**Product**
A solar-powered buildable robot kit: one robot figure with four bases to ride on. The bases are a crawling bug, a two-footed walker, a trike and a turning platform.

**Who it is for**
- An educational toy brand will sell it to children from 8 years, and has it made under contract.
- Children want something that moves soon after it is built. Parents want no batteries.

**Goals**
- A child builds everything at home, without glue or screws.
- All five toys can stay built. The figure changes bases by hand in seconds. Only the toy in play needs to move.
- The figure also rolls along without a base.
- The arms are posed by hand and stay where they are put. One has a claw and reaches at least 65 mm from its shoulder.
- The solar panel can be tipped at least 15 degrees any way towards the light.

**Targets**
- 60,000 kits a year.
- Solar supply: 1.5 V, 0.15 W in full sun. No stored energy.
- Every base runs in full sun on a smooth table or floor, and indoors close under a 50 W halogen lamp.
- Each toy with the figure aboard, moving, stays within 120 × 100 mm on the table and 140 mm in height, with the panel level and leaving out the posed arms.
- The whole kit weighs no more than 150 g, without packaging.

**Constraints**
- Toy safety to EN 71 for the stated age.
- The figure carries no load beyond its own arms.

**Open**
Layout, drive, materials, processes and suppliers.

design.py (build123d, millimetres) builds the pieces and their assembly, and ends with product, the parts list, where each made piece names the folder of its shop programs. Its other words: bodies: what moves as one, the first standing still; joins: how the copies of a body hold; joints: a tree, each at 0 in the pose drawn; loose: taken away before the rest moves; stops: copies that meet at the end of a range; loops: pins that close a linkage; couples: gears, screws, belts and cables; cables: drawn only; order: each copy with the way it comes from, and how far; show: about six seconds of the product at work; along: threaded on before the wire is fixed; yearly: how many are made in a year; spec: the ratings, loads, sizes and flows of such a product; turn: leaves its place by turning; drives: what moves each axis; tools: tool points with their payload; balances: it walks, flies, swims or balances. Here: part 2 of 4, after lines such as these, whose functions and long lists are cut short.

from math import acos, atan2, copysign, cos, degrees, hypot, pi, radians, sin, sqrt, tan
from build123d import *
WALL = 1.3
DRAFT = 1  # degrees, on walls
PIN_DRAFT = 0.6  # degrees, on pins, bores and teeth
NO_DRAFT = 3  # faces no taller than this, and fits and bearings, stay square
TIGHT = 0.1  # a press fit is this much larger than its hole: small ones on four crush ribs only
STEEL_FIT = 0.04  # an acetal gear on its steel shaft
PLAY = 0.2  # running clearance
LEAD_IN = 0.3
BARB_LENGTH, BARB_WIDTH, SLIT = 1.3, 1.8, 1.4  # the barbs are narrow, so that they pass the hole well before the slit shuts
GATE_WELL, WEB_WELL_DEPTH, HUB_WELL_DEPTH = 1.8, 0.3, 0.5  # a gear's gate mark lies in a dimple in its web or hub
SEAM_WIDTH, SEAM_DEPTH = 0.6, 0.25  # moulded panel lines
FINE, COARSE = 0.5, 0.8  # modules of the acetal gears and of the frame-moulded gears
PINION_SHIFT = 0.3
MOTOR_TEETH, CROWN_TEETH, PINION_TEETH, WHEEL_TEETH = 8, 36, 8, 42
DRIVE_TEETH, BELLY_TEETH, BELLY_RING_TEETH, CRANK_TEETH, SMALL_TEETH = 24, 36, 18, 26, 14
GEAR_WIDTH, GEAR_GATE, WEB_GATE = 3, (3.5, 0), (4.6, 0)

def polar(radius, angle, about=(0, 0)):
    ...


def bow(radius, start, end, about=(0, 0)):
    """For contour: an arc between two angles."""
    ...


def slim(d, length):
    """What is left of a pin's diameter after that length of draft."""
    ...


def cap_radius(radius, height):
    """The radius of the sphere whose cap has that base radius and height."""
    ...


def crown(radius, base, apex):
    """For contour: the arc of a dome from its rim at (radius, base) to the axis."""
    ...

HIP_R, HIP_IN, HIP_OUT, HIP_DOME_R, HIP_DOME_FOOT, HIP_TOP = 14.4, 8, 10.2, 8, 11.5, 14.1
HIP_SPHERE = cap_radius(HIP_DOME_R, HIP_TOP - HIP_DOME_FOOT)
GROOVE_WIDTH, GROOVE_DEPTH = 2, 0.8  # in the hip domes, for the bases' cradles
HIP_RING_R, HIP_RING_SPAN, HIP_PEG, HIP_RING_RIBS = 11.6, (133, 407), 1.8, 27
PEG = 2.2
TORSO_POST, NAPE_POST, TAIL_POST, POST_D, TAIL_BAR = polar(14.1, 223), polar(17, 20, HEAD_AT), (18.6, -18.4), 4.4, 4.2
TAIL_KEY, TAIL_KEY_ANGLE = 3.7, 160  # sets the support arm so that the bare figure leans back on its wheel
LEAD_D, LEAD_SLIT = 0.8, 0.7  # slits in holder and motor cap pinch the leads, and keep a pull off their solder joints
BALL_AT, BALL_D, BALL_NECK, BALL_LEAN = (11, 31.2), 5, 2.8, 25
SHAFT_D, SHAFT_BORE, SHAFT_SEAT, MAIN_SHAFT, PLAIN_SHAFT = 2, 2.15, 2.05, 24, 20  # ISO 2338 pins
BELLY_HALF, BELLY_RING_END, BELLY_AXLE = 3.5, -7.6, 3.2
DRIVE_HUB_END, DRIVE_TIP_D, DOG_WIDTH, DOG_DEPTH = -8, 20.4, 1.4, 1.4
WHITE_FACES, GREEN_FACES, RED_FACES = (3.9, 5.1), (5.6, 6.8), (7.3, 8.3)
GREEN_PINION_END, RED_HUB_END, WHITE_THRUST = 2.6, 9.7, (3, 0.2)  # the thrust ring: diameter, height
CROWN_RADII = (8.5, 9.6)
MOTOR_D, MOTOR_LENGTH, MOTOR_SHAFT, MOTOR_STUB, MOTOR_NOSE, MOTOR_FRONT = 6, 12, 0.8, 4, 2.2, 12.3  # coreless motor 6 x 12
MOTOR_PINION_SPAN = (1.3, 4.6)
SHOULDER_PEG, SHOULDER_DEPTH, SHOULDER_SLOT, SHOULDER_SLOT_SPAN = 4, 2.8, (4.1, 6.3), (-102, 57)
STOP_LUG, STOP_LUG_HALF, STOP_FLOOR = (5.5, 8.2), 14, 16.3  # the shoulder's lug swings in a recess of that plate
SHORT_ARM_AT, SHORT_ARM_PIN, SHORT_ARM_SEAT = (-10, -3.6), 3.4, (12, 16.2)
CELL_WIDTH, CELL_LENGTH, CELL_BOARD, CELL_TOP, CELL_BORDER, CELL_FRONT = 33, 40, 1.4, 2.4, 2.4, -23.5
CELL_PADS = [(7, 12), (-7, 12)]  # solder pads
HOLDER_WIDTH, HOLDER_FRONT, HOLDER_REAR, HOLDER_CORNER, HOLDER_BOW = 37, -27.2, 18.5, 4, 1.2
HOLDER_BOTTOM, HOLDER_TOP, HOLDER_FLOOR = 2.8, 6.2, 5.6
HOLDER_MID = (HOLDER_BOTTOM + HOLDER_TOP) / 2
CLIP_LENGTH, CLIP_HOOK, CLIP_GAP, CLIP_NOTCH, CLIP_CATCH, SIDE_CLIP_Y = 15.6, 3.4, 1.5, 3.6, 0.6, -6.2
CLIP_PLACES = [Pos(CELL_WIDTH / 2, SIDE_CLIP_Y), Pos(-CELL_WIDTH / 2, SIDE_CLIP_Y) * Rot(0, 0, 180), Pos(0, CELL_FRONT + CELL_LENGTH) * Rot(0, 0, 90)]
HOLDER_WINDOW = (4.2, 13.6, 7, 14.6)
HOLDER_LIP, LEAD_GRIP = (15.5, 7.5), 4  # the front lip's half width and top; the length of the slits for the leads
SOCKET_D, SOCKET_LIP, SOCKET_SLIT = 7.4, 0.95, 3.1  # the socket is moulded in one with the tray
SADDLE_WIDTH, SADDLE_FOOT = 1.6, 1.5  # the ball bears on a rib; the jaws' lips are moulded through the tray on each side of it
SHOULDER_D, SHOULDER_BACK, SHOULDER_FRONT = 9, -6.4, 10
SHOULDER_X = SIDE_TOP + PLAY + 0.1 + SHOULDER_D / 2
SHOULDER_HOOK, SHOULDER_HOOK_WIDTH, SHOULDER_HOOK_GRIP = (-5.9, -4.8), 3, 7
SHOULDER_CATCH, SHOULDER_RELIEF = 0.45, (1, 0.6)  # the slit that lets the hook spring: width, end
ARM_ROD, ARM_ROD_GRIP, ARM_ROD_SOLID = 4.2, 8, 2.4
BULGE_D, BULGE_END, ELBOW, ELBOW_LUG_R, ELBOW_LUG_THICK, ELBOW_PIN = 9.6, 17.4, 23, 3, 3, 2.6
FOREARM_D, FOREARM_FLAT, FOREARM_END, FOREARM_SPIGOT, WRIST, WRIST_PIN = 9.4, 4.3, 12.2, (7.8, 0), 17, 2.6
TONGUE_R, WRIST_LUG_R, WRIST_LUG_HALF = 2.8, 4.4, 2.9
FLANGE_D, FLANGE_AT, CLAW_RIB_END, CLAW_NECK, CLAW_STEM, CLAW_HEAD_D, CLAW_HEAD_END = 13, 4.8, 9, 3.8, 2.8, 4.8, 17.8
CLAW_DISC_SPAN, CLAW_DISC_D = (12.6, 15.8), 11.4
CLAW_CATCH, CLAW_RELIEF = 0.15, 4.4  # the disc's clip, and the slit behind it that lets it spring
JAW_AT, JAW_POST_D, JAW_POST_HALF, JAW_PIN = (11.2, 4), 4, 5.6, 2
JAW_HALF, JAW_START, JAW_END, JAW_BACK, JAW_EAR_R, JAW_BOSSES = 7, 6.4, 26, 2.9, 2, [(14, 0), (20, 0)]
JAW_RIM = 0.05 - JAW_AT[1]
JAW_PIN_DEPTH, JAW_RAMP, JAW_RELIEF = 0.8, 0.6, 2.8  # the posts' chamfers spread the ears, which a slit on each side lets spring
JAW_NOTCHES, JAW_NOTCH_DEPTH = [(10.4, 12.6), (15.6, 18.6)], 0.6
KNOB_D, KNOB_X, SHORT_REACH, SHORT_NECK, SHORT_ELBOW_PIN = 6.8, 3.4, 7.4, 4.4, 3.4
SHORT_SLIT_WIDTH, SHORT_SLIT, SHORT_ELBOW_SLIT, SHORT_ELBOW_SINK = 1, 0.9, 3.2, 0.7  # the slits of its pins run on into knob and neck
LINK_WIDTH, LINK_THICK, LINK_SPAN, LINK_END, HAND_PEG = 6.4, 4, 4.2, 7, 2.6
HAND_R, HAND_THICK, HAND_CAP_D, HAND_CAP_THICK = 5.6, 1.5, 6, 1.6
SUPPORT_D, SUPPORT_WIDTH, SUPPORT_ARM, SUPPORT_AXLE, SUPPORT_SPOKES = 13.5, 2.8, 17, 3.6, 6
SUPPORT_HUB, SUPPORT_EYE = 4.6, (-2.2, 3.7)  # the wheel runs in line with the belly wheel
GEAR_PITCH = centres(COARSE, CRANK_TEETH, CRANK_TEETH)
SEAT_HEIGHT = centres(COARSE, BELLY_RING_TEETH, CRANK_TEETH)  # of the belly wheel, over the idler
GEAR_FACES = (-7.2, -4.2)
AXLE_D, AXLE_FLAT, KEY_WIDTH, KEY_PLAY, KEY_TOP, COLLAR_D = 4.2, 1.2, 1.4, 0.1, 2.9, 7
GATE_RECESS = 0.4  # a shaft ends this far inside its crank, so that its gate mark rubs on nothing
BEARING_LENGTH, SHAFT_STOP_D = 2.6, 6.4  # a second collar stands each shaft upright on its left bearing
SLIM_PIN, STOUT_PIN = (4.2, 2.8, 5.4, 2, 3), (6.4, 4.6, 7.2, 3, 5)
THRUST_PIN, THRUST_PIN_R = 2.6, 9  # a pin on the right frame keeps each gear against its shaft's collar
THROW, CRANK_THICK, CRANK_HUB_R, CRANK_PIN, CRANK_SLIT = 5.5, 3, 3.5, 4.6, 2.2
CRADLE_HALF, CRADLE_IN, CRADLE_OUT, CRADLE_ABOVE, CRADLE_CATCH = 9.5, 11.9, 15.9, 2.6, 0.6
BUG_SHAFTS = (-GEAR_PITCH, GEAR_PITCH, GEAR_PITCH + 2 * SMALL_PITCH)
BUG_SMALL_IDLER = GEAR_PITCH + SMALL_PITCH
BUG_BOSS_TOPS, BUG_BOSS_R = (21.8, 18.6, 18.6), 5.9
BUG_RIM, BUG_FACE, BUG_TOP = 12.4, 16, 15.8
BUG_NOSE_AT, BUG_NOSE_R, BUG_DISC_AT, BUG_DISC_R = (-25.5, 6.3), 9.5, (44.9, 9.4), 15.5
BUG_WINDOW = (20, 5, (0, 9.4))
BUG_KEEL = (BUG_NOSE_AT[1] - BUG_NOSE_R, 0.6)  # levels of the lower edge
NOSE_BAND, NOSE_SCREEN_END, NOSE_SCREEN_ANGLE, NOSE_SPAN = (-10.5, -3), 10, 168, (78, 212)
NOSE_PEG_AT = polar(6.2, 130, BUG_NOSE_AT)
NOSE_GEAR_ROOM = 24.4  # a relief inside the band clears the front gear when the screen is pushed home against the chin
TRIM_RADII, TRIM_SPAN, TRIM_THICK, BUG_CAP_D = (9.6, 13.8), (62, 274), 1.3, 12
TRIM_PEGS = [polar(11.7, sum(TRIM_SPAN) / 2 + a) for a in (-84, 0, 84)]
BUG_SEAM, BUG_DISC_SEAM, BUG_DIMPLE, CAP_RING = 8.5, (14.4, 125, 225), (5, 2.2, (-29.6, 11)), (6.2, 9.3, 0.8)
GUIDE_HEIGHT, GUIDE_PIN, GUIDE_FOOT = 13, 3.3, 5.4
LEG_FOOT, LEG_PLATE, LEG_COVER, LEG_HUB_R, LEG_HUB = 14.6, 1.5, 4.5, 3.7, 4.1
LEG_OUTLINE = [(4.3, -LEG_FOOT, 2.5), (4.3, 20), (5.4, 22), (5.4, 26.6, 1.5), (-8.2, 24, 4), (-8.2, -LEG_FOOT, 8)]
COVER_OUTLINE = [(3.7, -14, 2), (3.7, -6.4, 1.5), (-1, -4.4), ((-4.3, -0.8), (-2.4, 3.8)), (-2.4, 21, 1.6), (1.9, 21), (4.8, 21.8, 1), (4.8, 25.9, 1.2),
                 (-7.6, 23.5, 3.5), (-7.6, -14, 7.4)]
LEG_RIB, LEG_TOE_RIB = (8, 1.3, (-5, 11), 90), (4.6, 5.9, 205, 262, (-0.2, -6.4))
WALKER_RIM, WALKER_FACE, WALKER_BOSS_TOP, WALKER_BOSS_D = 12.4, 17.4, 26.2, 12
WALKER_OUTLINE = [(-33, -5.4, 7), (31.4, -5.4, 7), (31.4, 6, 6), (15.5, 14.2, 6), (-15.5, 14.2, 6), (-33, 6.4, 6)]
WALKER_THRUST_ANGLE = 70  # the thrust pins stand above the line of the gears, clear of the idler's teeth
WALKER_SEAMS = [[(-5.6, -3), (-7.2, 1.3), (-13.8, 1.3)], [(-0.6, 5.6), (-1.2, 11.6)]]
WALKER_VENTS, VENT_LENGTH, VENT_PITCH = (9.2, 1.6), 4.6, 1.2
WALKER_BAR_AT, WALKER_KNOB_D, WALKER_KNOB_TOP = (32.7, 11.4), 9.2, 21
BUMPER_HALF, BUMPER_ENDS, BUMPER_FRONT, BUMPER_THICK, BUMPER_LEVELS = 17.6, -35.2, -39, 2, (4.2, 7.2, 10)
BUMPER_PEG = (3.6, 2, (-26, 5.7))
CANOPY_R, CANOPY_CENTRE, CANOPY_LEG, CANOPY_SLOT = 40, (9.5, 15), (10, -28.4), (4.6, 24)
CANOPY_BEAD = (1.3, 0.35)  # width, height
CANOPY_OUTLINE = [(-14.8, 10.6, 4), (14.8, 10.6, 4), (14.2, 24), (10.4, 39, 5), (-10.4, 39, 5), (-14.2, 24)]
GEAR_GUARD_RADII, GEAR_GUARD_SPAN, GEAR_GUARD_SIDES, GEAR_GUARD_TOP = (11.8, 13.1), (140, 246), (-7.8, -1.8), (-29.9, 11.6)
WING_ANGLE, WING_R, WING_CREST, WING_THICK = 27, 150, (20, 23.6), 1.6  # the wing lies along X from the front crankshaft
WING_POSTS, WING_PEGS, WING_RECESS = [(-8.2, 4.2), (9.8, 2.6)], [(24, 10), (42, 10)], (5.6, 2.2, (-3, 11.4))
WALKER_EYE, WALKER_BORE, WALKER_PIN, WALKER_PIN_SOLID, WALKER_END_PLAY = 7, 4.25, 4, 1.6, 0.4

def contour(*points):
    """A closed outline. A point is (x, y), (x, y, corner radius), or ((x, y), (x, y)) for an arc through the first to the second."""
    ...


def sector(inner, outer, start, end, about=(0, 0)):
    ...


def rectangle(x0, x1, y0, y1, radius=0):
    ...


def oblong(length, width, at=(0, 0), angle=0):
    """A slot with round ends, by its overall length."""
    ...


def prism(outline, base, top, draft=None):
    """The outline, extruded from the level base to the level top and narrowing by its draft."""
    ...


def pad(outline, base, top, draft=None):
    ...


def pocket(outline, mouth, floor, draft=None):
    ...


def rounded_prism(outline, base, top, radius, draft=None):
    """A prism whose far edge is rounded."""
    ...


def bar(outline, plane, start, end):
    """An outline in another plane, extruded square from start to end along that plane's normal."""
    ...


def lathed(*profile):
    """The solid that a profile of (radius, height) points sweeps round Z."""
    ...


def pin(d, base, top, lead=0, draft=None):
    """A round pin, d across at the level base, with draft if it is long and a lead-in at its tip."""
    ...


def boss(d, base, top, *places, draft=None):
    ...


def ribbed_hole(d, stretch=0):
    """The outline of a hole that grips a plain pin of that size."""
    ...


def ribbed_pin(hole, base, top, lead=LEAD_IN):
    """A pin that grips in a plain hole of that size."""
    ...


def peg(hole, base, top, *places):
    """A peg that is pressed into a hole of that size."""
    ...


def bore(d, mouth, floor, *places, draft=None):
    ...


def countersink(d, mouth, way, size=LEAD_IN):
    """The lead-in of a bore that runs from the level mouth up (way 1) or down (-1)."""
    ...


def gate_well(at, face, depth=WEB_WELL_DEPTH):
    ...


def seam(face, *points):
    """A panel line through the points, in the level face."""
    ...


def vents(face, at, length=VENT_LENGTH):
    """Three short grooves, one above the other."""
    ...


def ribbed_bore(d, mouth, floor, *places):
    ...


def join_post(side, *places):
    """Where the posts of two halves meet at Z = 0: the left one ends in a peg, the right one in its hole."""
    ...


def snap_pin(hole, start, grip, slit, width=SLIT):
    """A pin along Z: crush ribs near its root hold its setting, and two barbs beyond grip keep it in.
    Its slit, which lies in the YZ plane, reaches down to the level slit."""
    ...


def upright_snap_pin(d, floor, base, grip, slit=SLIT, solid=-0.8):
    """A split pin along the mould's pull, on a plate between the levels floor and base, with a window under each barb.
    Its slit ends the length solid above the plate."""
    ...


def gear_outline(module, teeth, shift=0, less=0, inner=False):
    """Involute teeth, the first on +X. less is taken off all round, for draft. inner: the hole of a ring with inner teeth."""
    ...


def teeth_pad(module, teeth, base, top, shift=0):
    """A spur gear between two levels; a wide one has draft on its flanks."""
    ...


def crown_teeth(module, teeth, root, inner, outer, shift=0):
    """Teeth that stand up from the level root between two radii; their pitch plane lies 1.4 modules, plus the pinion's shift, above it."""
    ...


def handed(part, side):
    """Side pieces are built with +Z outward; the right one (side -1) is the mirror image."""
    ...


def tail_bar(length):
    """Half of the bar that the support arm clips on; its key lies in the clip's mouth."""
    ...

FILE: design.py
def make_motor():
    with BuildPart() as part:
        add(lathed((0, -MOTOR_LENGTH), (MOTOR_D / 2, -MOTOR_LENGTH), (MOTOR_D / 2, 0, 0.15), (MOTOR_NOSE / 2, 0), (MOTOR_NOSE / 2, 0.5), (0, 0.5)))
        bore(MOTOR_SHAFT + 0.06, 0.5, 2 - MOTOR_LENGTH, draft=0)
    return part.part


def make_motor_shaft():
    with BuildPart() as part:
        add(pin(MOTOR_SHAFT, 3 - MOTOR_LENGTH, MOTOR_STUB, 0.1, 0))
    return part.part


def make_motor_pinion():
    with BuildPart() as part:
        pad(gear_outline(FINE, MOTOR_TEETH, PINION_SHIFT), *MOTOR_PINION_SPAN, 0)
        bore(MOTOR_SHAFT - STEEL_FIT, MOTOR_PINION_SPAN[0], MOTOR_STUB, draft=0)
    return part.part


def make_red_crown_gear():
    """A crown wheel and pinion that run loose on the main shaft."""
    with BuildPart() as part:
        boss(2 * CROWN_RADII[1] + 0.2, *RED_FACES)
        crown_teeth(FINE, CROWN_TEETH, RED_FACES[1], *CROWN_RADII, PINION_SHIFT)
        teeth_pad(FINE, PINION_TEETH, RED_FACES[0], WHITE_FACES[1] + WHITE_THRUST[1] + 0.1, PINION_SHIFT)
        boss(POST_D, RED_FACES[1], RED_HUB_END)
        bore(SHAFT_BORE, 0, RED_HUB_END, draft=0)
    return part.part


def make_green_gear():
    with BuildPart() as part:
        teeth_pad(FINE, WHEEL_TEETH, *GREEN_FACES, -PINION_SHIFT)
        teeth_pad(FINE, PINION_TEETH, GREEN_FACES[0], GREEN_PINION_END, PINION_SHIFT)
        boss(3.9, GREEN_FACES[1], GREEN_FACES[1] + PLAY)
        bore(SHAFT_BORE, GREEN_PINION_END, GREEN_FACES[1] + PLAY, draft=0)
        countersink(SHAFT_BORE, GREEN_FACES[1] + PLAY, -1)
        gate_well(WEB_GATE, GREEN_FACES[1])
    return part.part


def make_white_gear():
    """It comes pressed on the main shaft. The red gear runs on its thrust ring, and the two dogs of its hub turn the drive gear."""
    hub, tip, half, ring = GEAR_WIDTH / 2, GEAR_WIDTH / 2 - DOG_DEPTH + 0.1, DOG_WIDTH / 2, WHITE_FACES[1] + WHITE_THRUST[1]
    with BuildPart() as part:
        teeth_pad(FINE, WHEEL_TEETH, *WHITE_FACES, -PINION_SHIFT)
        boss(WHITE_THRUST[0], WHITE_FACES[1], ring)
        boss(POST_D, WHITE_FACES[0], hub)
        dog = contour((-half, hub), (-half, tip + LEAD_IN), (LEAD_IN - half, tip), (half - LEAD_IN, tip), (half, tip + LEAD_IN), (half, hub))
        add(bar(dog, Plane.XZ, -POST_D, POST_D) & pin(POST_D, hub, tip))
        bore(SHAFT_D - STEEL_FIT, 0, ring, draft=0)
        gate_well(WEB_GATE, WHITE_FACES[1])
    return part.part


def make_drive_gear():
    """It slides on the main shaft, and is turned until its slot drops over the white gear's dogs."""
    with BuildPart() as part:
        teeth_pad(COARSE, DRIVE_TEETH, -GEAR_WIDTH / 2, GEAR_WIDTH / 2)
        add(pin(DRIVE_TIP_D, -GEAR_WIDTH, GEAR_WIDTH, draft=0), mode=Mode.INTERSECT)  # short tips, to clear the post of the plain shaft
        pocket(sector(3.3, 7, 0, 180) + sector(3.3, 7, 180, 360), -GEAR_WIDTH / 2, 0)
        pocket(rectangle(-DOG_WIDTH / 2 - 0.05, DOG_WIDTH / 2 + 0.05, -POST_D / 2 - 0.1, POST_D / 2 + 0.1), GEAR_WIDTH / 2, GEAR_WIDTH / 2 - DOG_DEPTH)
        boss(5.2, -GEAR_WIDTH / 2, DRIVE_HUB_END)
        bore(SHAFT_SEAT, DRIVE_HUB_END, GEAR_WIDTH / 2, draft=0)
        countersink(SHAFT_SEAT, GEAR_WIDTH / 2, -1)
        gate_well(WEB_GATE, GEAR_WIDTH / 2)
    return part.part


def make_belly_wheel():
    """Helio's road wheel. Its small ring drives the bug and the walker, its large one the trike and the platform."""
    hub, web = BELLY_AXLE / 2 + 1.4, WALL + 0.2
    with BuildPart() as part:
        teeth_pad(COARSE, BELLY_TEETH, -BELLY_HALF, BELLY_HALF)
        teeth_pad(COARSE, BELLY_RING_TEETH, -BELLY_HALF, BELLY_RING_END)
        add(lathed((hub, BELLY_HALF), (12, BELLY_HALF), (11.9, web - BELLY_HALF), (4.9, web - BELLY_HALF), (4.8, BELLY_RING_END + web),
                   (hub + 0.2, BELLY_RING_END + web)), mode=Mode.SUBTRACT)
        bore(BELLY_AXLE + PLAY, BELLY_HALF, BELLY_RING_END)
    return part.part


def steel_shaft(length):
    with BuildPart() as part:
        Cylinder(SHAFT_D / 2, length, align=(Align.CENTER, Align.CENTER, Align.MIN))
        chamfer(part.edges().filter_by(GeomType.CIRCLE), 0.2)
    return part.part


def make_main_shaft():
    return steel_shaft(MAIN_SHAFT)


def make_plain_shaft():
    return steel_shaft(PLAIN_SHAFT)


def cell_outline(less, radius):
    return rectangle(less - CELL_WIDTH / 2, CELL_WIDTH / 2 - less, CELL_FRONT + less, CELL_FRONT + CELL_LENGTH - less, radius)


def make_solar_panel():
    """A board with its cells under a raised coat of epoxy."""
    with BuildPart() as part:
        pad(cell_outline(0, 0.6), 0, CELL_BOARD)
        add(rounded_prism(cell_outline(CELL_BORDER, 1.5), CELL_BOARD, CELL_TOP, 0.8))
    return part.part


def hook_width(side):
    """The drafted slab that one hook of a clip is cut from."""
    return prism(rectangle(-3, 3, side * (CLIP_LENGTH / 2 - CLIP_HOOK), side * CLIP_LENGTH / 2), HOLDER_MID, HOLDER_TOP + 4).solid()


def loop_width():
    """The drafted slab that a clip's spring loop is cut from."""
    half = CLIP_LENGTH / 2 - CLIP_HOOK - 0.6
    return prism(rectangle(-9, 3, -half, half), HOLDER_FLOOR, -2).solid()


def socket_hollow():
    """The jaws' inside: the lower half of the ball, a little tight, and a shaft that opens out from there through the tray."""
    radius, top = (BALL_D - TIGHT) / 2, HOLDER_FLOOR + 1
    return lathed((0, -radius), (polar(radius, -45), (radius, 0)), (radius + top * tan(radians(DRAFT)), top), (0, top))


def make_panel_holder():
    """A tray with a round bead, three sprung double hooks for the cell, a slit for each lead, and two jaws and a saddle that grip the ball."""
    half, catch = HOLDER_WIDTH / 2, HOLDER_FLOOR + CELL_BOARD + PLAY
    foot, top, end = HOLDER_MID - NO_DRAFT, catch + 1.5, CLIP_LENGTH / 2
    with BuildPart() as part:
        nose = half - HOLDER_CORNER
        with BuildSketch() as plan:
            add(contour((half, HOLDER_REAR), (-half, HOLDER_REAR), (-half, HOLDER_FRONT), ((0, HOLDER_FRONT - HOLDER_BOW), (half, HOLDER_FRONT))))
            fillet(plan.vertices(), HOLDER_CORNER)
        pad(plan.sketch, HOLDER_BOTTOM, HOLDER_TOP, 0)
        fillet(part.edges().filter_by(Axis.Z, reverse=True), 1.6)
        pocket(cell_outline(-PLAY, 0.5), HOLDER_TOP, HOLDER_FLOOR)
        pocket(rectangle(-nose, nose, HOLDER_FRONT + 2.5, HOLDER_REAR - 3.9, 1.5), HOLDER_BOTTOM, HOLDER_FLOOR - WALL)
        for s in (1, -1):
            pocket(rectangle(s * HOLDER_WINDOW[0], s * HOLDER_WINDOW[1], *HOLDER_WINDOW[2:], 0.8), HOLDER_TOP, HOLDER_BOTTOM, 0)
            x, sill = s * CELL_PADS[0][0], HOLDER_WINDOW[2]
            grip = contour((x - LEAD_SLIT / 2, sill - LEAD_GRIP), (x + LEAD_SLIT / 2, sill - LEAD_GRIP), (x + LEAD_SLIT / 2, sill - 0.8), (x + 1, sill + 0.1),
                           (x - 1, sill + 0.1), (x - LEAD_SLIT / 2, sill - 0.8))
            pocket(grip, HOLDER_FLOOR, HOLDER_BOTTOM)
        (lip_half, lip_top), lip_back = HOLDER_LIP, CELL_FRONT - PLAY
        lens = contour((lip_half, HOLDER_TOP - 0.4), ((0, lip_top), (-lip_half, HOLDER_TOP - 0.4)))
        lip = contour((lip_back, HOLDER_FLOOR), (lip_back, lip_top + 0.1), (lip_back - 2, lip_top + 0.1, 1.5), (lip_back - 3.4, HOLDER_FLOOR))
        add(bar(lens, Plane.XZ, 20, 30) & bar(lip, Plane.YZ, -half, half))
        with Locations(*CLIP_PLACES):
            for face in (HOLDER_TOP, HOLDER_BOTTOM):
                pocket(rectangle(-CLIP_NOTCH, 3, -end - CLIP_GAP, end + CLIP_GAP), face, HOLDER_MID, DRAFT)
            hook = contour((0.3, HOLDER_MID), (1.6, HOLDER_MID), (1.5, top, 1), (PLAY, top), (-CLIP_CATCH, catch + 0.4), (-CLIP_CATCH, catch), (PLAY, catch))
            for s in (1, -1):
                add(bar(hook, Plane.XZ, -end, end) & hook_width(s))
            pad(rectangle(0.3, 1.6, -end, end), HOLDER_MID, foot, DRAFT)
            loop = contour((1.5, foot + 0.5), (1.45, foot - 1.8, 1.6), (-CLIP_NOTCH - 1.2, foot - 1.8, 1.6), (-CLIP_NOTCH - 1.3, HOLDER_MID + 0.3),
                           (0.08 - CLIP_NOTCH, HOLDER_MID + 0.3),
                           (0.16 - CLIP_NOTCH, foot - 0.6, 0.5), (0.35, foot - 0.6, 0.5), (0.4, foot + 0.5))
            add(bar(loop, Plane.XZ, -end, end) & loop_width())
        boss(SOCKET_D, HOLDER_FLOOR - WALL, -SOCKET_LIP)
        pocket(rectangle(-SOCKET_SLIT / 2 - 0.1, SOCKET_SLIT / 2 + 0.1, -SOCKET_D, SOCKET_D), -SOCKET_LIP - 1, HOLDER_FLOOR - WALL)
        add(socket_hollow(), mode=Mode.SUBTRACT)
        saddle = rectangle(-SADDLE_WIDTH / 2, SADDLE_WIDTH / 2, -SOCKET_D / 2, SOCKET_D / 2)
        pad(saddle, HOLDER_MID, HOLDER_FLOOR)
        add(prism(saddle, HOLDER_MID, SADDLE_FOOT, DRAFT).solid() - Solid.make_sphere(BALL_D / 2))
    return part.part


def along_x(solid):
    """A turned shape laid from Z to X."""
    return Rot(0, 90, 0) * solid


def make_shoulder():
    """A barrel on a tight peg. Its hook runs in the shell's curved slot, its lug meets the stops, and its window takes the upper arm's barbs."""
    radius, (hook_out, hook_in), (slit, slit_end) = SHOULDER_D / 2, SHOULDER_HOOK, SHOULDER_RELIEF
    barb, grip, tip = SHOULDER_SLOT[1] + SHOULDER_CATCH, SHOULDER_HOOK_GRIP, SHOULDER_HOOK_GRIP + BARB_LENGTH
    with BuildPart() as part:
        add(along_x(lathed((0, SHOULDER_BACK), (radius, SHOULDER_BACK, 4), (radius, SHOULDER_FRONT, 0.4), (0, SHOULDER_FRONT))))
        add(Rot(-90, 0, 0) * ribbed_pin(SHOULDER_PEG, 2, radius + SHOULDER_DEPTH - 0.2))
        add(Rot(-90, 0, 0) * pin(SHOULDER_PEG + 2, 1, radius, draft=0))
        pad(rectangle(hook_out, hook_in, 0, grip), -SHOULDER_HOOK_WIDTH / 2, SHOULDER_HOOK_WIDTH / 2)
        head = Rot(-90, 0, 0) * lathed((0, grip), (barb, grip), (barb, grip + 0.3), (-hook_out, tip), (0, tip))
        add(head & prism(rectangle(-9, hook_in, grip, tip), -SHOULDER_HOOK_WIDTH / 2, SHOULDER_HOOK_WIDTH / 2).solid())
        lug = contour(*((x, s * x * tan(radians(STOP_LUG_HALF))) for s in (1, -1) for x in STOP_LUG[::s]))
        add(bar(lug, Plane.XZ, 1 - radius, STOP_FLOOR + 0.15 - SHOULDER_X))
        window = rectangle(hook_in + slit + 1.4, SHOULDER_FRONT - ARM_ROD_GRIP, -2.9, 2.9, 0.3)
        for s in (1, -1):
            pocket(window, 0, s * (radius + 0.5), -DRAFT)
            pocket(oblong(8, slit, (hook_in + slit / 2, slit_end + 4), 90), 0, s * (radius + 0.5), -PIN_DRAFT)
        add(along_x(pin(ARM_ROD, SHOULDER_FRONT, 0, draft=0)), mode=Mode.SUBTRACT)
    return part.part


def make_upper_arm():
    radius, start = BULGE_D / 2, SHOULDER_FRONT + 0.1
    with BuildPart() as part:
        add(along_x(lathed((0, start), (ARM_ROD / 2 + 0.9, start), (radius, start + 0.3), (radius, BULGE_END, 4), (0, BULGE_END))))
        pad(oblong(ELBOW - start + ELBOW_LUG_R - 1, 2 * ELBOW_LUG_R, ((ELBOW + start + ELBOW_LUG_R + 1) / 2, 0)), -ELBOW_LUG_THICK / 2, ELBOW_LUG_THICK / 2)
        for s in (1, -1):
            pocket(rectangle(start + 1.5, BULGE_END - 2.2, s * 0.6, s * 3.1, 0.5), radius, -1.8)  # cored from the side toward the body
            add(Pos(ELBOW, 0) * ribbed_pin(ELBOW_PIN, s * ELBOW_LUG_THICK / 2, s * (ELBOW_LUG_THICK / 2 + 2.4)))
        with Locations(Pos(start, 0) * Rot(90, 0, 0) * Rot(0, -90, 0)):
            add(snap_pin(ARM_ROD, 0, ARM_ROD_GRIP + PLAY, ARM_ROD_SOLID))
    return part.part


def forearm(side):
    """Half of the forearm: a fork that closes round the elbow's pins, and a tongue that holds the wrist."""
    radius, gap = FOREARM_D / 2, WRIST_LUG_HALF + 0.1
    with BuildPart() as part:
        add(along_x(lathed((0, -ELBOW_LUG_R - 0.6), (radius, -ELBOW_LUG_R - 0.6, 3.4), (radius, FOREARM_END - 0.4), (1, FOREARM_END), (0, FOREARM_END))))
        add(prism(rectangle(-9, WRIST, -9, 9), 0, FOREARM_FLAT, 0), mode=Mode.INTERSECT)
        add(rounded_prism(oblong(WRIST + TONGUE_R - 3.8, 2 * TONGUE_R, ((WRIST + TONGUE_R + 3.8) / 2, 0)), gap, FOREARM_FLAT + 0.4, 0.7))
        pocket(rectangle(-9, ELBOW_LUG_R + 0.3, -ELBOW_LUG_THICK / 2 - 0.1, ELBOW_LUG_THICK / 2 + 0.1), 0, radius + 1, -DRAFT)
        add(Rot(90, 0, 0) * pin(ELBOW_PIN, -radius, radius, draft=0), mode=Mode.SUBTRACT)
        if side > 0:
            peg(4.2, 0, -2.4, FOREARM_SPIGOT)
            bore(2, -2.4, NO_DRAFT, FOREARM_SPIGOT)
        else:
            bore(4.2, 0, NO_DRAFT, FOREARM_SPIGOT)
        peg(WRIST_PIN, gap, 0.1, (WRIST, 0))
    return handed(part.part, side)


def make_forearm_top():
    return forearm(1)


def make_forearm_bottom():
    return forearm(-1)


def make_claw_hub():
    """Wrist lug, round flange, cross of ribs, and a headed stem on which the claw's disc turns."""
    radius, (back, front) = FLANGE_D / 2, CLAW_DISC_SPAN
    with BuildPart() as part:
        lug = contour(*bow(WRIST_LUG_R, 90, 270), (FLANGE_AT + 0.6, -WRIST_LUG_R), (FLANGE_AT + 0.6, WRIST_LUG_R))
        rib = contour((FLANGE_AT + 0.6, 6), (FLANGE_AT + 2.2, 5.3), (CLAW_RIB_END, 3.4), (CLAW_RIB_END, -3.4), (FLANGE_AT + 2.2, -5.3), (FLANGE_AT + 0.6, -6))
        add(along_x(lathed((0, FLANGE_AT - 0.4), (radius, FLANGE_AT), (radius, FLANGE_AT + 1.1), (0, FLANGE_AT + 1.5))))
        pad(rib, -0.6, 0.6)
        for s in (1, -1):
            pad(lug, 0, s * WRIST_LUG_HALF)
            add(prism(rectangle(FLANGE_AT, CLAW_DISC_SPAN[0], -0.65, 0.65), 0, s * radius).solid() & bar(rib, Plane.XZ, -1, 1))
            pocket(sector(WRIST_PIN / 2 + 1, WRIST_LUG_R, -50, 50), s * WRIST_LUG_HALF, s * 0.7)
        neck, stem, head = CLAW_NECK / 2, (CLAW_STEM + TIGHT) / 2, CLAW_HEAD_D / 2
        add(along_x(lathed((0, FLANGE_AT + 1), (neck, FLANGE_AT + 1), (neck, back - 0.1), (stem, back - 0.1), (stem, front + 0.1), (head, front + 0.1),
                           (head, CLAW_HEAD_END, 0.5), (0, CLAW_HEAD_END))))
        bore(WRIST_PIN, -NO_DRAFT, NO_DRAFT, draft=0)
    return part.part


def clip_room(start, end):
    """The bore, mouth and relief slit of the claw disc's clip, between two places along X."""
    radius, mouth = CLAW_DISC_D / 2, CLAW_STEM / 2 - CLAW_CATCH
    entry = contour((-mouth, 0), (mouth, 0), (mouth, 1.3), (mouth + 0.5, radius + 1), (-mouth - 0.5, radius + 1), (-mouth, 1.3))
    relief = oblong(CLAW_RELIEF, 1.1, (0, -CLAW_RELIEF / 2), 90)
    return along_x(pin(CLAW_STEM, start, end, draft=0)).fuse(*(bar(outline, Plane.YZ, start, end) for outline in (entry, relief)))


def make_claw_disc():
    """It clips sideways on the hub's stem and carries a hinge post for each jaw."""
    radius, (back, front), (x, y) = CLAW_DISC_D / 2, CLAW_DISC_SPAN, JAW_AT
    with BuildPart() as part:
        add(along_x(lathed((0, back), (radius, back + 0.15), (radius, front - 0.7, 0.7), (3.3, front - 0.6), (3.2, front), (0, front))))
        for s in (1, -1):
            with Locations((x, y), (x, -y)):
                add(pin(JAW_POST_D, 0, s * JAW_POST_HALF, JAW_RAMP))
            bore(JAW_PIN, s * JAW_POST_HALF, s * (JAW_POST_HALF - 2.6), (x, y), (x, -y))
        add(clip_room(back - 1, front + 1), mode=Mode.SUBTRACT)
    return part.part


def scoop(less=0, start=JAW_START):
    outline = contour((start, less - JAW_HALF), *bow(JAW_HALF - less, -90, 90, (JAW_END - JAW_HALF, 0)), (start, JAW_HALF - less))
    solid = prism(outline, JAW_RIM - less, JAW_BACK - less).solid()
    return solid.fillet(4.2 - less, solid.faces().sort_by(Axis.Z)[-1].edges().filter_by(lambda e: e.center().X > start + 1))

def jaw(pins):
    """A scoop on two ears, with teeth at its tip. The pins of one jaw meet the tubes of the other."""
    with BuildPart() as part:
        add(scoop())
        add(scoop(WALL - 0.1, JAW_START - 2), mode=Mode.SUBTRACT)
        with Locations((JAW_END - JAW_HALF, 0)):
            with PolarLocations(JAW_HALF - 1, 4, -45, 90, endpoint=True) if pins else PolarLocations(JAW_HALF - 1, 3, -30, 60, endpoint=True):
                pocket(rectangle(-2, 2, -0.75, 0.75), JAW_RIM, JAW_RIM + 1.8)
        for s in (1, -1):
            pocket(oblong(2 * JAW_RELIEF, 1.1, (JAW_START, s * (JAW_POST_HALF - 0.45))), JAW_BACK, JAW_BACK - 5, PIN_DRAFT)
            for notch in JAW_NOTCHES:
                pocket(rectangle(*notch, s * (JAW_HALF - 2), s * (JAW_HALF + 1)), JAW_RIM, JAW_RIM + JAW_NOTCH_DEPTH)
            ear = contour(*bow(JAW_EAR_R, 90, 270), (JAW_START + 1.5, -NO_DRAFT), (JAW_START + 1.5, -0.4))
            add(bar(ear, Plane.XZ, s * (JAW_POST_HALF + 0.1), s * (JAW_HALF - 0.2)))
            add(Rot(90, 0, 0) * ribbed_pin(JAW_PIN, s * (JAW_POST_HALF + 0.1), s * (JAW_POST_HALF - JAW_PIN_DEPTH), 0.2))
        if pins:
            boss(2, JAW_BACK - 0.6, JAW_RIM + 0.2, *JAW_BOSSES)
        else:
            boss(4.6, JAW_BACK - 0.6, JAW_RIM + 0.2, *JAW_BOSSES)
            bore(2.4, JAW_RIM, JAW_BACK - WALL, *JAW_BOSSES)
    return part.part


def make_pin_jaw():
    return jaw(True)


def make_tube_jaw():
    return jaw(False)


def make_short_arm():
    """A knob that snaps into the shell, and a neck whose split pin carries the forearm."""
    with BuildPart() as part:
        with Locations((KNOB_X, 0)):
            Sphere(KNOB_D / 2, rotation=(0, 0, 45))
            add(Rot(90, 0, 0) * pin(SHORT_NECK, 0, SHORT_REACH, draft=0))
        add(along_x(pin(SHORT_ARM_PIN + 1.2, 0.1, KNOB_X, draft=0)))
        bore(3, -KNOB_D / 2, 1.6, (KNOB_X, 0))
        for place, d, grip, slit in ((Rot(90, 0, 0) * Rot(0, -90, 0), SHORT_ARM_PIN, SHORT_ARM_SEAT[1] - SHORT_ARM_SEAT[0] + PLAY, SHORT_SLIT),
                                     (Pos(KNOB_X, -SHORT_REACH) * Rot(90, 0, 0), SHORT_ELBOW_PIN, LINK_THICK - SHORT_ELBOW_SINK + 0.3, SHORT_ELBOW_SLIT)):
            with Locations(place):
                add(snap_pin(d, -0.1, grip, 0, SHORT_SLIT_WIDTH))
                pocket(rectangle(-SHORT_SLIT_WIDTH / 2, SHORT_SLIT_WIDTH / 2, -d, d), 0, -slit)
    return part.part


def make_short_forearm():
    with BuildPart() as part:
        outline = contour(*bow(LINK_WIDTH / 2, 90, 270), (LINK_END, -LINK_WIDTH / 2, 1.6), (LINK_END, LINK_WIDTH / 2, 1.6))
        for s in (1, -1):
            add(rounded_prism(outline, 0, s * LINK_THICK / 2, 0.5))
        bore(SHORT_ELBOW_PIN, -LINK_THICK / 2, LINK_THICK / 2, draft=0)
        bore(SHORT_ELBOW_PIN + 1.1, LINK_THICK / 2, LINK_THICK / 2 - SHORT_ELBOW_SINK)
        bore(2.2, -LINK_THICK / 2, LINK_THICK / 2, (LINK_SPAN + 0.2, 0), draft=0)
        add(along_x(ribbed_pin(HAND_PEG, LINK_END - 0.5, LINK_END + HAND_THICK + HAND_CAP_THICK)))
    return part.part


def make_small_claw():
    with BuildPart() as part:
        with BuildSketch() as outline:
            add(sector(HAND_R - 2.2, HAND_R, 55, 305, (2.6, 0)))
            Circle(HAND_PEG / 2 + 1.5)
            with Locations(*(polar(HAND_R - 1.3, a, (2.6, 0)) for a in (55, 305))):
                Circle(1.45)
            Circle(HAND_PEG / 2, mode=Mode.SUBTRACT)
        pad(outline.sketch, 0, HAND_THICK)
    return part.part


def make_hand_cap():
    with BuildPart() as part:
        add(lathed((HAND_PEG / 2, 0), (HAND_CAP_D / 2, 0), (HAND_CAP_D / 2, HAND_CAP_THICK, 0.7), (HAND_PEG / 2, HAND_CAP_THICK)))
    return part.part


def make_support_wheel():
    radius, eye = SUPPORT_D / 2, (SUPPORT_AXLE + PLAY) / 2
    with BuildPart() as part:
        add(lathed((eye, 0), (radius, 0), (radius, SUPPORT_WIDTH, 0.5), (eye + 1.2, SUPPORT_WIDTH), (eye + 1.1, SUPPORT_HUB), (eye, SUPPORT_HUB)))
        with PolarLocations(0, SUPPORT_SPOKES):
            pocket(sector(SUPPORT_AXLE / 2 + 1.5, radius - 1.5, -19, 19), 0, SUPPORT_WIDTH)
    return part.part


def make_support_arm():
    """Carries the support wheel; its open eye clips on Helio's tail bar, or on the walker's."""
    eye, mouth, (back, front) = TAIL_BAR / 2 + 1.3, (TAIL_KEY + PLAY) / 2, SUPPORT_EYE
    with BuildPart() as part:
        with BuildSketch() as outline:
            add(oblong(SUPPORT_ARM + SUPPORT_AXLE, SUPPORT_AXLE, (SUPPORT_ARM / 2, 0)))
            with Locations((SUPPORT_ARM, 0)):
                Circle(eye)
        pad(outline.sketch, back, 0)
        boss(2 * eye, 0, front, (SUPPORT_ARM, 0))
        with Locations((SUPPORT_ARM, 0)):
            bore(TAIL_BAR, back, front, draft=0)
            pocket(contour((0, -mouth), (1.9, -mouth), (4, -mouth - 0.9), (4, mouth + 0.9), (1.9, mouth), (0, mouth)), back, front, 0)
        with Locations(Rot(0, 0, 90)):
            upright_snap_pin(SUPPORT_AXLE, back, 0, SUPPORT_HUB + PLAY)
    return part.part


def cradle_ridge(height):
    """The section of a cradle's ridge, from below: a 45 degree ramp that lets Helio out, and a flat top that carries it."""
    clear, crest, top = HIP_SPHERE + PLAY, HIP_SPHERE - CRADLE_CATCH, height + GROOVE_WIDTH / 2 - 0.05
    foot = height - GROOVE_WIDTH / 2 - 0.1
    return (clear, foot), (crest, foot + clear - crest), (crest, top), (clear, top)


def cradle_hollow(height, at=0):
    """The room that Helio's hip dome takes on its way down into a cradle, with a groove that leaves the cradle's ridge."""
    clear, floor = HIP_SPHERE + PLAY, height - HIP_DOME_R - 0.4
    hollow = lathed((0, floor), (clear - 2.4, floor), (clear, height - 3.4), *cradle_ridge(height), (clear, height + 4), (0, height + 4))
    return Pos(at, 0, HIP_TOP - HIP_SPHERE) * Rot(-90, 0, 0) * Rot(0, 0, 90) * hollow


def cradle(foot, height, at=0):
    """A curved tongue from the level foot up to Helio's hip; its ridge clicks into the hip's groove at height."""
    plan = contour((at - CRADLE_HALF, CRADLE_IN), (at + CRADLE_HALF, CRADLE_IN), (at + CRADLE_HALF - 0.1, CRADLE_OUT - 1.9),
                   ((at, CRADLE_OUT), (at - CRADLE_HALF + 0.1, CRADLE_OUT - 1.9)))
    side = contour((foot, CRADLE_IN - 1), (height + CRADLE_ABOVE + 0.1, CRADLE_IN - 1), (height + CRADLE_ABOVE, CRADLE_OUT + 1), (foot, CRADLE_OUT + 1))
    add(bar(plan, Plane.XZ, -foot, -height - CRADLE_ABOVE - 1) & bar(side, Plane.YZ, at - 20, at + 20))
    add(cradle_hollow(height, at), mode=Mode.SUBTRACT)


def idler_pin(side, root, faces, at, sizes):
    """An idler's axle and cross member in one: a stepped pin on the left frame, pressed into a boss on the right one."""
    step, seat, (foot, journal, outside, core, depth) = faces[1] + PLAY, faces[0] - PLAY, sizes
    with Locations(at):
        if side > 0:
            boss(foot, root, step, draft=PIN_DRAFT * 0.9)
            add(pin(journal, step, seat - depth + PLAY, LEAD_IN))
            bore(core, root + WALL + 2, root - 3 if sizes is SLIM_PIN else step + 1.5)
        else:
            boss(outside, root, -seat)
            ribbed_bore(slim(journal, step - seat), -seat, NO_DRAFT - seat)
            if depth > NO_DRAFT:
                bore(slim(journal, step - seat) - TIGHT, NO_DRAFT - seat, depth - seat, draft=PIN_DRAFT)
            bore(core, root + WALL + 2, depth + WALL - seat)


def bearing(side, mouth, top, hollow, draft):
    """The inside of a crankshaft's bearing boss: a flat floor for the shaft's collar on the left, a funnel that finds the shaft on the right."""
    floor, d = top - BEARING_LENGTH, AXLE_D + PLAY
    bore(d, top, floor)
    if side > 0:
        bore(hollow, mouth, floor, draft=draft)
        countersink(d, floor, 1)
    else:
        funnel = min((hollow - d) / 2 - 0.4, floor - mouth)
        rim = hollow / 2 - (floor - funnel - mouth) * tan(radians(draft))
        add(lathed((0, mouth - 0.1), (hollow / 2, mouth - 0.1), (rim, floor - funnel), (d / 2, floor), (0, floor)), mode=Mode.SUBTRACT)


def bug_outline(less=0):
    low, high = (y + less for y in BUG_KEEL)
    with BuildSketch() as outline:
        add(contour(*bow(BUG_NOSE_R - less, 90, 270, BUG_NOSE_AT), (BUG_SHAFTS[0], low), (BUG_SHAFTS[0], high), (BUG_SHAFTS[1], high),
                    (BUG_SHAFTS[1], low), (BUG_DISC_AT[0], low), (BUG_DISC_AT[0], BUG_TOP - less)))
        with Locations(BUG_DISC_AT):
            Circle(BUG_DISC_R - less)
        with Locations(*((y, 0) for y in (0, *BUG_SHAFTS))):
            Circle(BUG_BOSS_R - less)
        fillet(outline.vertices().filter_by(lambda v: abs(v.Y - BUG_TOP + less) < 0.01 and v.X > 0), 8 + less)
        if not less:
            fillet(outline.vertices().filter_by(lambda v: v.X > -25.3 and min(abs(v.Y - y) for y in BUG_KEEL) < 0.01), 1)
    return outline.sketch


def nose_wall(start, end, base, top, more=0):
    return prism(sector(BUG_NOSE_R - WALL - 0.3, BUG_NOSE_R + more, start, end, BUG_NOSE_AT), base, top, PIN_DRAFT)


def bug_side(side):
    """A side plate of the bug: three bearings, three guide pins, the cradle and half of the nose."""
    inside = BUG_FACE - WALL - 0.1
    with BuildPart() as part:
        plate = prism(bug_outline(), BUG_RIM, BUG_FACE).solid()
        add(plate.fillet(0.5, plate.faces().sort_by(Axis.Z)[-1].edges()))
        pocket(bug_outline(WALL), BUG_RIM, inside)
        cradle(BUG_TOP - WALL + 0.1, SEAT_HEIGHT)
        # Panel lines, the dimple in the nose, and the ring round the cap
        radius, start, end = BUG_DISC_SEAM
        seam(BUG_FACE, (BUG_NOSE_AT[0] - BUG_NOSE_R + WALL, BUG_SEAM), (BUG_DISC_AT[0] - radius, BUG_SEAM))
        pocket(sector(radius - SEAM_WIDTH / 2, radius + SEAM_WIDTH / 2, start, end, BUG_DISC_AT), BUG_FACE, BUG_FACE - SEAM_DEPTH)
        pocket(oblong(*BUG_DIMPLE), BUG_FACE, BUG_FACE - SEAM_DEPTH)
        inner, outer, height = CAP_RING
        with Locations(BUG_DISC_AT):
            add(lathed((inner, BUG_FACE), (outer, BUG_FACE), (outer - 1.6, BUG_FACE + height), (inner, BUG_FACE + height)))
        for y, top in zip(BUG_SHAFTS, BUG_BOSS_TOPS):
            with Locations((y, 0)):
                add(pin(2 * BUG_BOSS_R - 1.2, inside, top, 0.4, 2 * DRAFT))
                bearing(side, inside, top, 2 * BUG_BOSS_R - 4.4, 2 * DRAFT)
            with Locations((y, GUIDE_HEIGHT)):
                add(lathed((0, BUG_FACE - 0.5), (GUIDE_FOOT / 2, BUG_FACE - 0.5), (GUIDE_PIN / 2, BUG_FACE + 3), (0, BUG_FACE + 3)))
                boss(GUIDE_PIN + 1.1, inside, top + CRANK_THICK + PLAY)
                add(pin(GUIDE_PIN, top + CRANK_THICK + PLAY, top + CRANK_THICK + PLAY + NO_DRAFT, LEAD_IN))
                bore(2, inside, top + 1.5)
        add(pin(2 * BUG_BOSS_R - 1.6, inside, BUG_FACE + 1.2, 0.6))
        length, width, at = BUG_WINDOW
        add(rounded_prism(oblong(length + 2.4, width + 2.4, at), inside, BUG_FACE + 1, 0.5))
        pocket(oblong(length, width, at), BUG_FACE + 1, inside - 0.5)
        idler_pin(side, inside, GEAR_FACES, (0, 0), SLIM_PIN)
        idler_pin(side, inside, GEAR_FACES, (BUG_SMALL_IDLER, 0), STOUT_PIN)  # it carries a pinch on the discs
        if side < 0:
            boss(THRUST_PIN, inside, PLAY - GEAR_FACES[0], *((y, THRUST_PIN_R) for y in BUG_SHAFTS))
        with Locations(BUG_DISC_AT):
            bore(HIP_PEG, BUG_FACE, inside, *TRIM_PEGS)
            bore(NO_DRAFT, BUG_FACE, inside)
        # The nose: the left plate has the chin, and both leave room for the clear screen
        cheek = NOSE_SCREEN_END if side > 0 else -NOSE_BAND[0]
        add(nose_wall(NOSE_SPAN[0] + 12, NOSE_SPAN[1] + 10, BUG_RIM, cheek + 0.05))
        pad(sector(BUG_NOSE_R - WALL - 0.4, BUG_NOSE_R - 0.7, NOSE_SPAN[0] + 11, NOSE_SPAN[1] + 11, BUG_NOSE_AT), BUG_RIM, inside + 0.3)
        if side > 0:
            add(nose_wall(NOSE_SCREEN_ANGLE + 1, NOSE_SPAN[1] + 10, cheek + 0.05, NOSE_BAND[1] + 0.05))
        boss(POST_D + 0.6, inside, cheek + 0.05, NOSE_PEG_AT)
        bore(PEG, cheek, cheek + NO_DRAFT, NOSE_PEG_AT)
    return handed(part.part, side)


def make_left_bug_side():
    return bug_side(1)


def make_right_bug_side():
    return bug_side(-1)


def make_bug_screen():
    """A clear band over the front gear with a screen beside it, and a peg into each side plate."""
    band, end = NOSE_BAND, NOSE_SCREEN_END
    with BuildPart() as part:
        add(nose_wall(*NOSE_SPAN, band[1], band[0], 0.5))
        bore(NOSE_GEAR_ROOM, band[0], band[1], (BUG_SHAFTS[0], 0))
        add(nose_wall(NOSE_SPAN[0], NOSE_SCREEN_ANGLE, band[1], end, 0.1))
        for tip in (band[0], end):
            boss(POST_D, band[1], tip, NOSE_PEG_AT)
            peg(PEG, tip, tip + copysign(2.6, tip), NOSE_PEG_AT)
    return part.part


def make_side_pane():
    length, width, _ = BUG_WINDOW
    with BuildPart() as part:
        add(rounded_prism(oblong(length + TIGHT, width + TIGHT), 0, 1.8, 0.4))
    return part.part


def make_trim_ring():
    with BuildPart() as part:
        add(rounded_prism(sector(*TRIM_RADII, *TRIM_SPAN), 0, TRIM_THICK, 0.4))
        peg(HIP_PEG, 0, -1.6, *TRIM_PEGS)
    return part.part


def make_round_cap():
    radius = BUG_CAP_D / 2
    with BuildPart() as part:
        add(lathed((0, 0), (radius, 0), (radius, 1.2), crown(radius, 1.2, 2.4)))
        peg(NO_DRAFT, 0, -1.8)
    return part.part


def crankshaft(boss_top, faces=GEAR_FACES, bearing_length=BEARING_LENGTH):
    """A shaft with a collar and key for its gear, a collar that stops on the left bearing, and opposite flats for its two cranks."""
    half, stop = boss_top + PLAY + CRANK_THICK, boss_top - bearing_length - PLAY
    with BuildPart() as part:
        step, end = faces[1], half - GATE_RECESS
        add(along_x(lathed((0, -end), (AXLE_D / 2 - LEAD_IN, -end), (AXLE_D / 2, LEAD_IN - end), (AXLE_D / 2, step), (COLLAR_D / 2, step),
                           (COLLAR_D / 2, step + 0.9), (AXLE_D / 2, step + 1.1),
                           (AXLE_D / 2, stop - 1.2), (SHAFT_STOP_D / 2, stop - 1), (SHAFT_STOP_D / 2, stop), (AXLE_D / 2, stop),
                           (AXLE_D / 2, end - LEAD_IN), (AXLE_D / 2 - LEAD_IN, end), (0, end))))
        pad(rectangle(*faces, -KEY_WIDTH / 2, KEY_WIDTH / 2), 0, KEY_TOP)
        for s in (1, -1):
            pocket(rectangle(s * (half - CRANK_THICK), s * (half + 1), -3, 3), -s * AXLE_FLAT, -s * AXLE_D, 0)
    return part.part


def make_front_crankshaft():
    return crankshaft(BUG_BOSS_TOPS[0])


def make_short_crankshaft():
    return crankshaft(BUG_BOSS_TOPS[1])


def spur_gear(teeth, journal=None):
    """A flat gear, keyed unless it runs on a journal; the large ones have the two windows by which the builder times them."""
    with BuildPart() as part:
        teeth_pad(COARSE, teeth, 0, GEAR_WIDTH)
        if journal:
            bore(journal + PLAY, 0, GEAR_WIDTH)
        else:
            ribbed_bore(AXLE_D, 0, GEAR_WIDTH)
            pocket(rectangle(-(KEY_WIDTH + KEY_PLAY) / 2, (KEY_WIDTH + KEY_PLAY) / 2, 0, KEY_TOP + PLAY), 0, GEAR_WIDTH)
        gate_well(GEAR_GATE, GEAR_WIDTH, HUB_WELL_DEPTH)
        if teeth == CRANK_TEETH:
            add(lathed((4.4, 0), (7.9, 0), (7.9, 1.4), (4.4, 1.4)), mode=Mode.SUBTRACT)
            pocket(contour((-1.4, 4.9), (1.4, 4.9), (0, 7.4)), 0, GEAR_WIDTH)
            pocket(oblong(2.8, 1.3, (0, -6.1), 90), 0, GEAR_WIDTH)
    return part.part


def make_crank_gear():
    return spur_gear(CRANK_TEETH)


def make_idler():
    return spur_gear(CRANK_TEETH, SLIM_PIN[1])


def make_small_idler():
    return spur_gear(SMALL_TEETH, STOUT_PIN[1])


def flatted_hole():
    """The D-shaped hole that is pressed on a shaft's end: two crush ribs push the shaft onto its flat, which is toward +Y."""
    return ribbed_hole(AXLE_D) & rectangle(-AXLE_D, AXLE_D, -AXLE_D, AXLE_FLAT - TIGHT / 2)


def crank_arm(d, grip, slit, **more):
    with BuildPart() as part:
        pad(contour(*bow(CRANK_HUB_R, 174, 366), *bow(CRANK_PIN / 2 + 0.6, 6, 174, (0, THROW))), -CRANK_THICK, 0)
        pocket(flatted_hole(), 0, -CRANK_THICK)
        with Locations((0, THROW)):
            upright_snap_pin(d, -CRANK_THICK, 0, grip, slit, **more)
    return part.part


def make_crank():
    return crank_arm(CRANK_PIN, LEG_HUB + PLAY, CRANK_SLIT)


def make_walker_crank():
    return crank_arm(WALKER_PIN, WALKER_EYE + WALKER_END_PLAY, SLIT, solid=WALKER_PIN_SOLID)


def leg_ribs(more=0):
    (length, width, at, angle), (inner, outer, start, end, about) = LEG_RIB, LEG_TOE_RIB
    return oblong(length + more, width + more, at, angle) + sector(inner - more / 2, outer + more / 2, start - 5 * more, end + 5 * more, about)


def leg_plate(side):
    """The clear half of a leg: an eye for the crank's pin, a slot for the guide pin, and two ribs that hold the cover."""
    with BuildPart() as part:
        pad(contour(*LEG_OUTLINE), 0, LEG_PLATE)
        boss(2 * LEG_HUB_R, LEG_PLATE, LEG_HUB)
        pad(leg_ribs(TIGHT), LEG_PLATE, LEG_COVER - 0.6)
        bore(CRANK_PIN + PLAY, 0, LEG_HUB, draft=0)
        pocket(oblong(2 * THROW + GUIDE_PIN + 0.8, GUIDE_PIN + PLAY, (0, GUIDE_HEIGHT), 90), 0, LEG_PLATE)
    return handed(part.part, side)


def make_left_leg_plate():
    return leg_plate(1)


def make_right_leg_plate():
    return leg_plate(-1)


def leg_cover(side):
    with BuildPart() as part:
        add(rounded_prism(contour(*COVER_OUTLINE), LEG_PLATE, LEG_COVER, 0.8))
        pocket(leg_ribs(), LEG_PLATE, LEG_COVER)
    return handed(part.part, side)


def make_left_leg_cover():
    return leg_cover(1)


def make_right_leg_cover():
    return leg_cover(-1)


def walker_room():
    with BuildSketch() as room:
        add(contour(*WALKER_OUTLINE))
        offset(amount=-WALL)
    return rounded_prism(room.sketch, WALKER_RIM, WALKER_FACE - WALL - 0.1, 0.8)


def walker_frame(side):
    """A side frame of the walker: two long bearings, the cradle, and half of the rear bar."""
    inside, shafts = WALKER_FACE - WALL - 0.1, [(s * GEAR_PITCH, 0) for s in (1, -1)]
    with BuildPart() as part:
        add(rounded_prism(contour(*WALKER_OUTLINE), WALKER_RIM, WALKER_FACE, 2))
        with Locations(*shafts):
            add(pin(WALKER_BOSS_D + 0.6, WALKER_RIM, WALKER_BOSS_TOP, 0.8, 2.5 * DRAFT))
        pad(oblong(7, 4.4, polar(6.2, 225, WALKER_BAR_AT), 45), WALKER_RIM, WALKER_RIM + NO_DRAFT)  # the neck of the rear knob
        add(walker_room(), mode=Mode.SUBTRACT)
        cradle(13, SEAT_HEIGHT)
        with Locations(*shafts):
            bearing(side, WALKER_RIM, WALKER_BOSS_TOP, WALKER_BOSS_D - 2.2, 2.5 * DRAFT)
        idler_pin(side, inside, GEAR_FACES, (0, 0), SLIM_PIN)
        for line in WALKER_SEAMS:
            seam(WALKER_FACE, *line)
        vents(WALKER_FACE, WALKER_VENTS)
        if side < 0:
            inward, up = polar(THRUST_PIN_R, WALKER_THRUST_ANGLE)
            boss(THRUST_PIN, inside, PLAY - GEAR_FACES[0], *((s * (GEAR_PITCH - inward), up) for s in (1, -1)))
        with Locations(WALKER_BAR_AT):
            add(pin(WALKER_KNOB_D, WALKER_RIM, WALKER_KNOB_TOP, 0.8, DRAFT))
            tail_bar(WALKER_RIM)
            with PolarLocations(0, 4):
                pocket(contour((0.5, 0.5), *bow(WALKER_KNOB_D / 2 - 1.3, 9, 81)), WALKER_KNOB_TOP, WALKER_RIM + WALL)
        join_post(side, WALKER_BAR_AT)
        length, width, at = BUMPER_PEG
        pad(oblong(length + 3, width + 3, at), inside + 0.3, WALKER_RIM)
        pocket(Pos(*at) * ribbed_hole(width, length - width), WALKER_RIM, WALKER_RIM + NO_DRAFT)
        posts = [polar(hypot(*p), WING_ANGLE + degrees(atan2(p[1], p[0])), shafts[1]) for p in WING_POSTS]
        boss(POST_D, inside + 0.2, WALKER_FACE + 0.4, *posts)
        bore(PEG, WALKER_FACE + 0.4, inside - 0.6, *posts)
    return handed(part.part, side)


def make_left_walker_frame():
    return walker_frame(1)


def make_right_walker_frame():
    return walker_frame(-1)


def make_long_crankshaft():
    return crankshaft(WALKER_BOSS_TOP)


def make_bumper():
    """A bowed bar with two lugs, which are pegged between the frames and carry the canopy."""
    low, mid, high = BUMPER_LEVELS
    length, width, (y, z) = BUMPER_PEG
    with BuildPart() as part:
        radius = cap_radius(BUMPER_HALF, BUMPER_ENDS - BUMPER_FRONT)
        hoop = lathed((radius - BUMPER_THICK, z), (radius - BUMPER_THICK + 0.1, low - 0.6), (radius - 0.7, low - 0.6), (radius - 0.1, low), (radius, z),
                      (radius - 0.2, high - 0.7), (radius - 0.8, high),
                      (radius - BUMPER_THICK + 0.1, high))
        ends = contour((-BUMPER_HALF, low - 1), (BUMPER_HALF, low - 1), (BUMPER_HALF, z), (BUMPER_HALF - 0.3, high + 1), (0.3 - BUMPER_HALF, high + 1),
                       (-BUMPER_HALF, z))
        add(Pos(0, BUMPER_FRONT + radius) * hoop & bar(ends, Plane.XZ, 20, 45))
        for s in (1, -1):
            lug = contour((s * (WALKER_RIM - 0.05), BUMPER_ENDS - 0.8), (s * (WALKER_RIM - 0.05), y + 3.4), (s * (CANOPY_LEG[0] - 2.05), y + 3.4, 1.5),
                          (s * (CANOPY_LEG[0] - 2.05), CANOPY_LEG[1] - 2.4), (s * (CANOPY_LEG[0] + 0.2), CANOPY_LEG[1] - 3.4),
                          (s * (CANOPY_LEG[0] + 0.2), BUMPER_ENDS - 1.4))
            pad(lug, low, mid)
            add(bar(oblong(length, width, (y, z)), Plane.YZ, s * (WALKER_RIM - 0.5), s * (WALKER_RIM + 2.7)))
        bore(PEG, low, mid, CANOPY_LEG, (-CANOPY_LEG[0], CANOPY_LEG[1]))
    return part.part


def canopy_sphere(less=0):
    """The canopy lies with X across, Y up and Z forward."""
    radius = CANOPY_R - less
    return Pos(0, CANOPY_CENTRE[1], -CANOPY_CENTRE[0]) * Rot(-90, 0, 0) * Rot(0, 0, 90) * lathed((0, -radius), ((radius, 0), (0, radius)))


def gear_guard(inner, outer):
    """A strip round the front gear, which rises into the canopy's lower edge."""
    (start, end), about, (y, z) = GEAR_GUARD_SPAN, (-GEAR_PITCH, 0), GEAR_GUARD_TOP
    outline = contour(*bow(outer, start, end, about), *bow(inner, end, start, about), (y + GEAR_GUARD_RADII[1] - inner, z),
                      (y + GEAR_GUARD_RADII[1] - outer, z))
    return bar(outline, Plane(origin=(0, 0, 0), x_dir=(0, 0, -1), z_dir=(1, 0, 0)), *GEAR_GUARD_SIDES)


def make_canopy():
    """A slotted windscreen on two legs, with a guard that curls down round the front gear."""
    (x, y), (slot, foot) = CANOPY_LEG, CANOPY_SLOT
    with BuildPart() as part:
        with BuildSketch() as outline:
            add(contour(*CANOPY_OUTLINE))
            add(oblong(40, slot, (0, foot + 20), 90), mode=Mode.SUBTRACT)
            fillet(outline.vertices().group_by(Axis.Y)[-1].filter_by(lambda v: abs(v.X) < slot), 2.4)
        with BuildSketch() as field:
            add(outline.sketch)
            offset(amount=-CANOPY_BEAD[0])
        pad(outline.sketch, 15, 35, 0)
        add(canopy_sphere(-CANOPY_BEAD[1]), mode=Mode.INTERSECT)
        add(prism(field.sketch, 15, 35, 0).solid() - canopy_sphere(), mode=Mode.SUBTRACT)
        add(canopy_sphere(WALL), mode=Mode.SUBTRACT)
        add(gear_guard(*GEAR_GUARD_RADII))
        for s in (1, -1):
            with Locations(Pos(s * x, 0, -y) * Rot(-90, 0, 0)):
                boss(3.6, BUMPER_LEVELS[1], 13.4, draft=0)
                peg(PEG, BUMPER_LEVELS[1], BUMPER_LEVELS[0] + 0.2)
    return part.part


def wing_skin(less=0):
    """What lies under the wing's curved face, or under a face that much further in."""
    centre = WING_CREST[0], WING_CREST[1] - WING_R
    return bar(sector(WING_R - 30, WING_R - less, 72, 108, centre), Plane.XZ, -30, 30)


def wing_level(x, less=0):
    return WING_CREST[1] - WING_R + sqrt((WING_R - less) ** 2 - (x - WING_CREST[0]) ** 2)
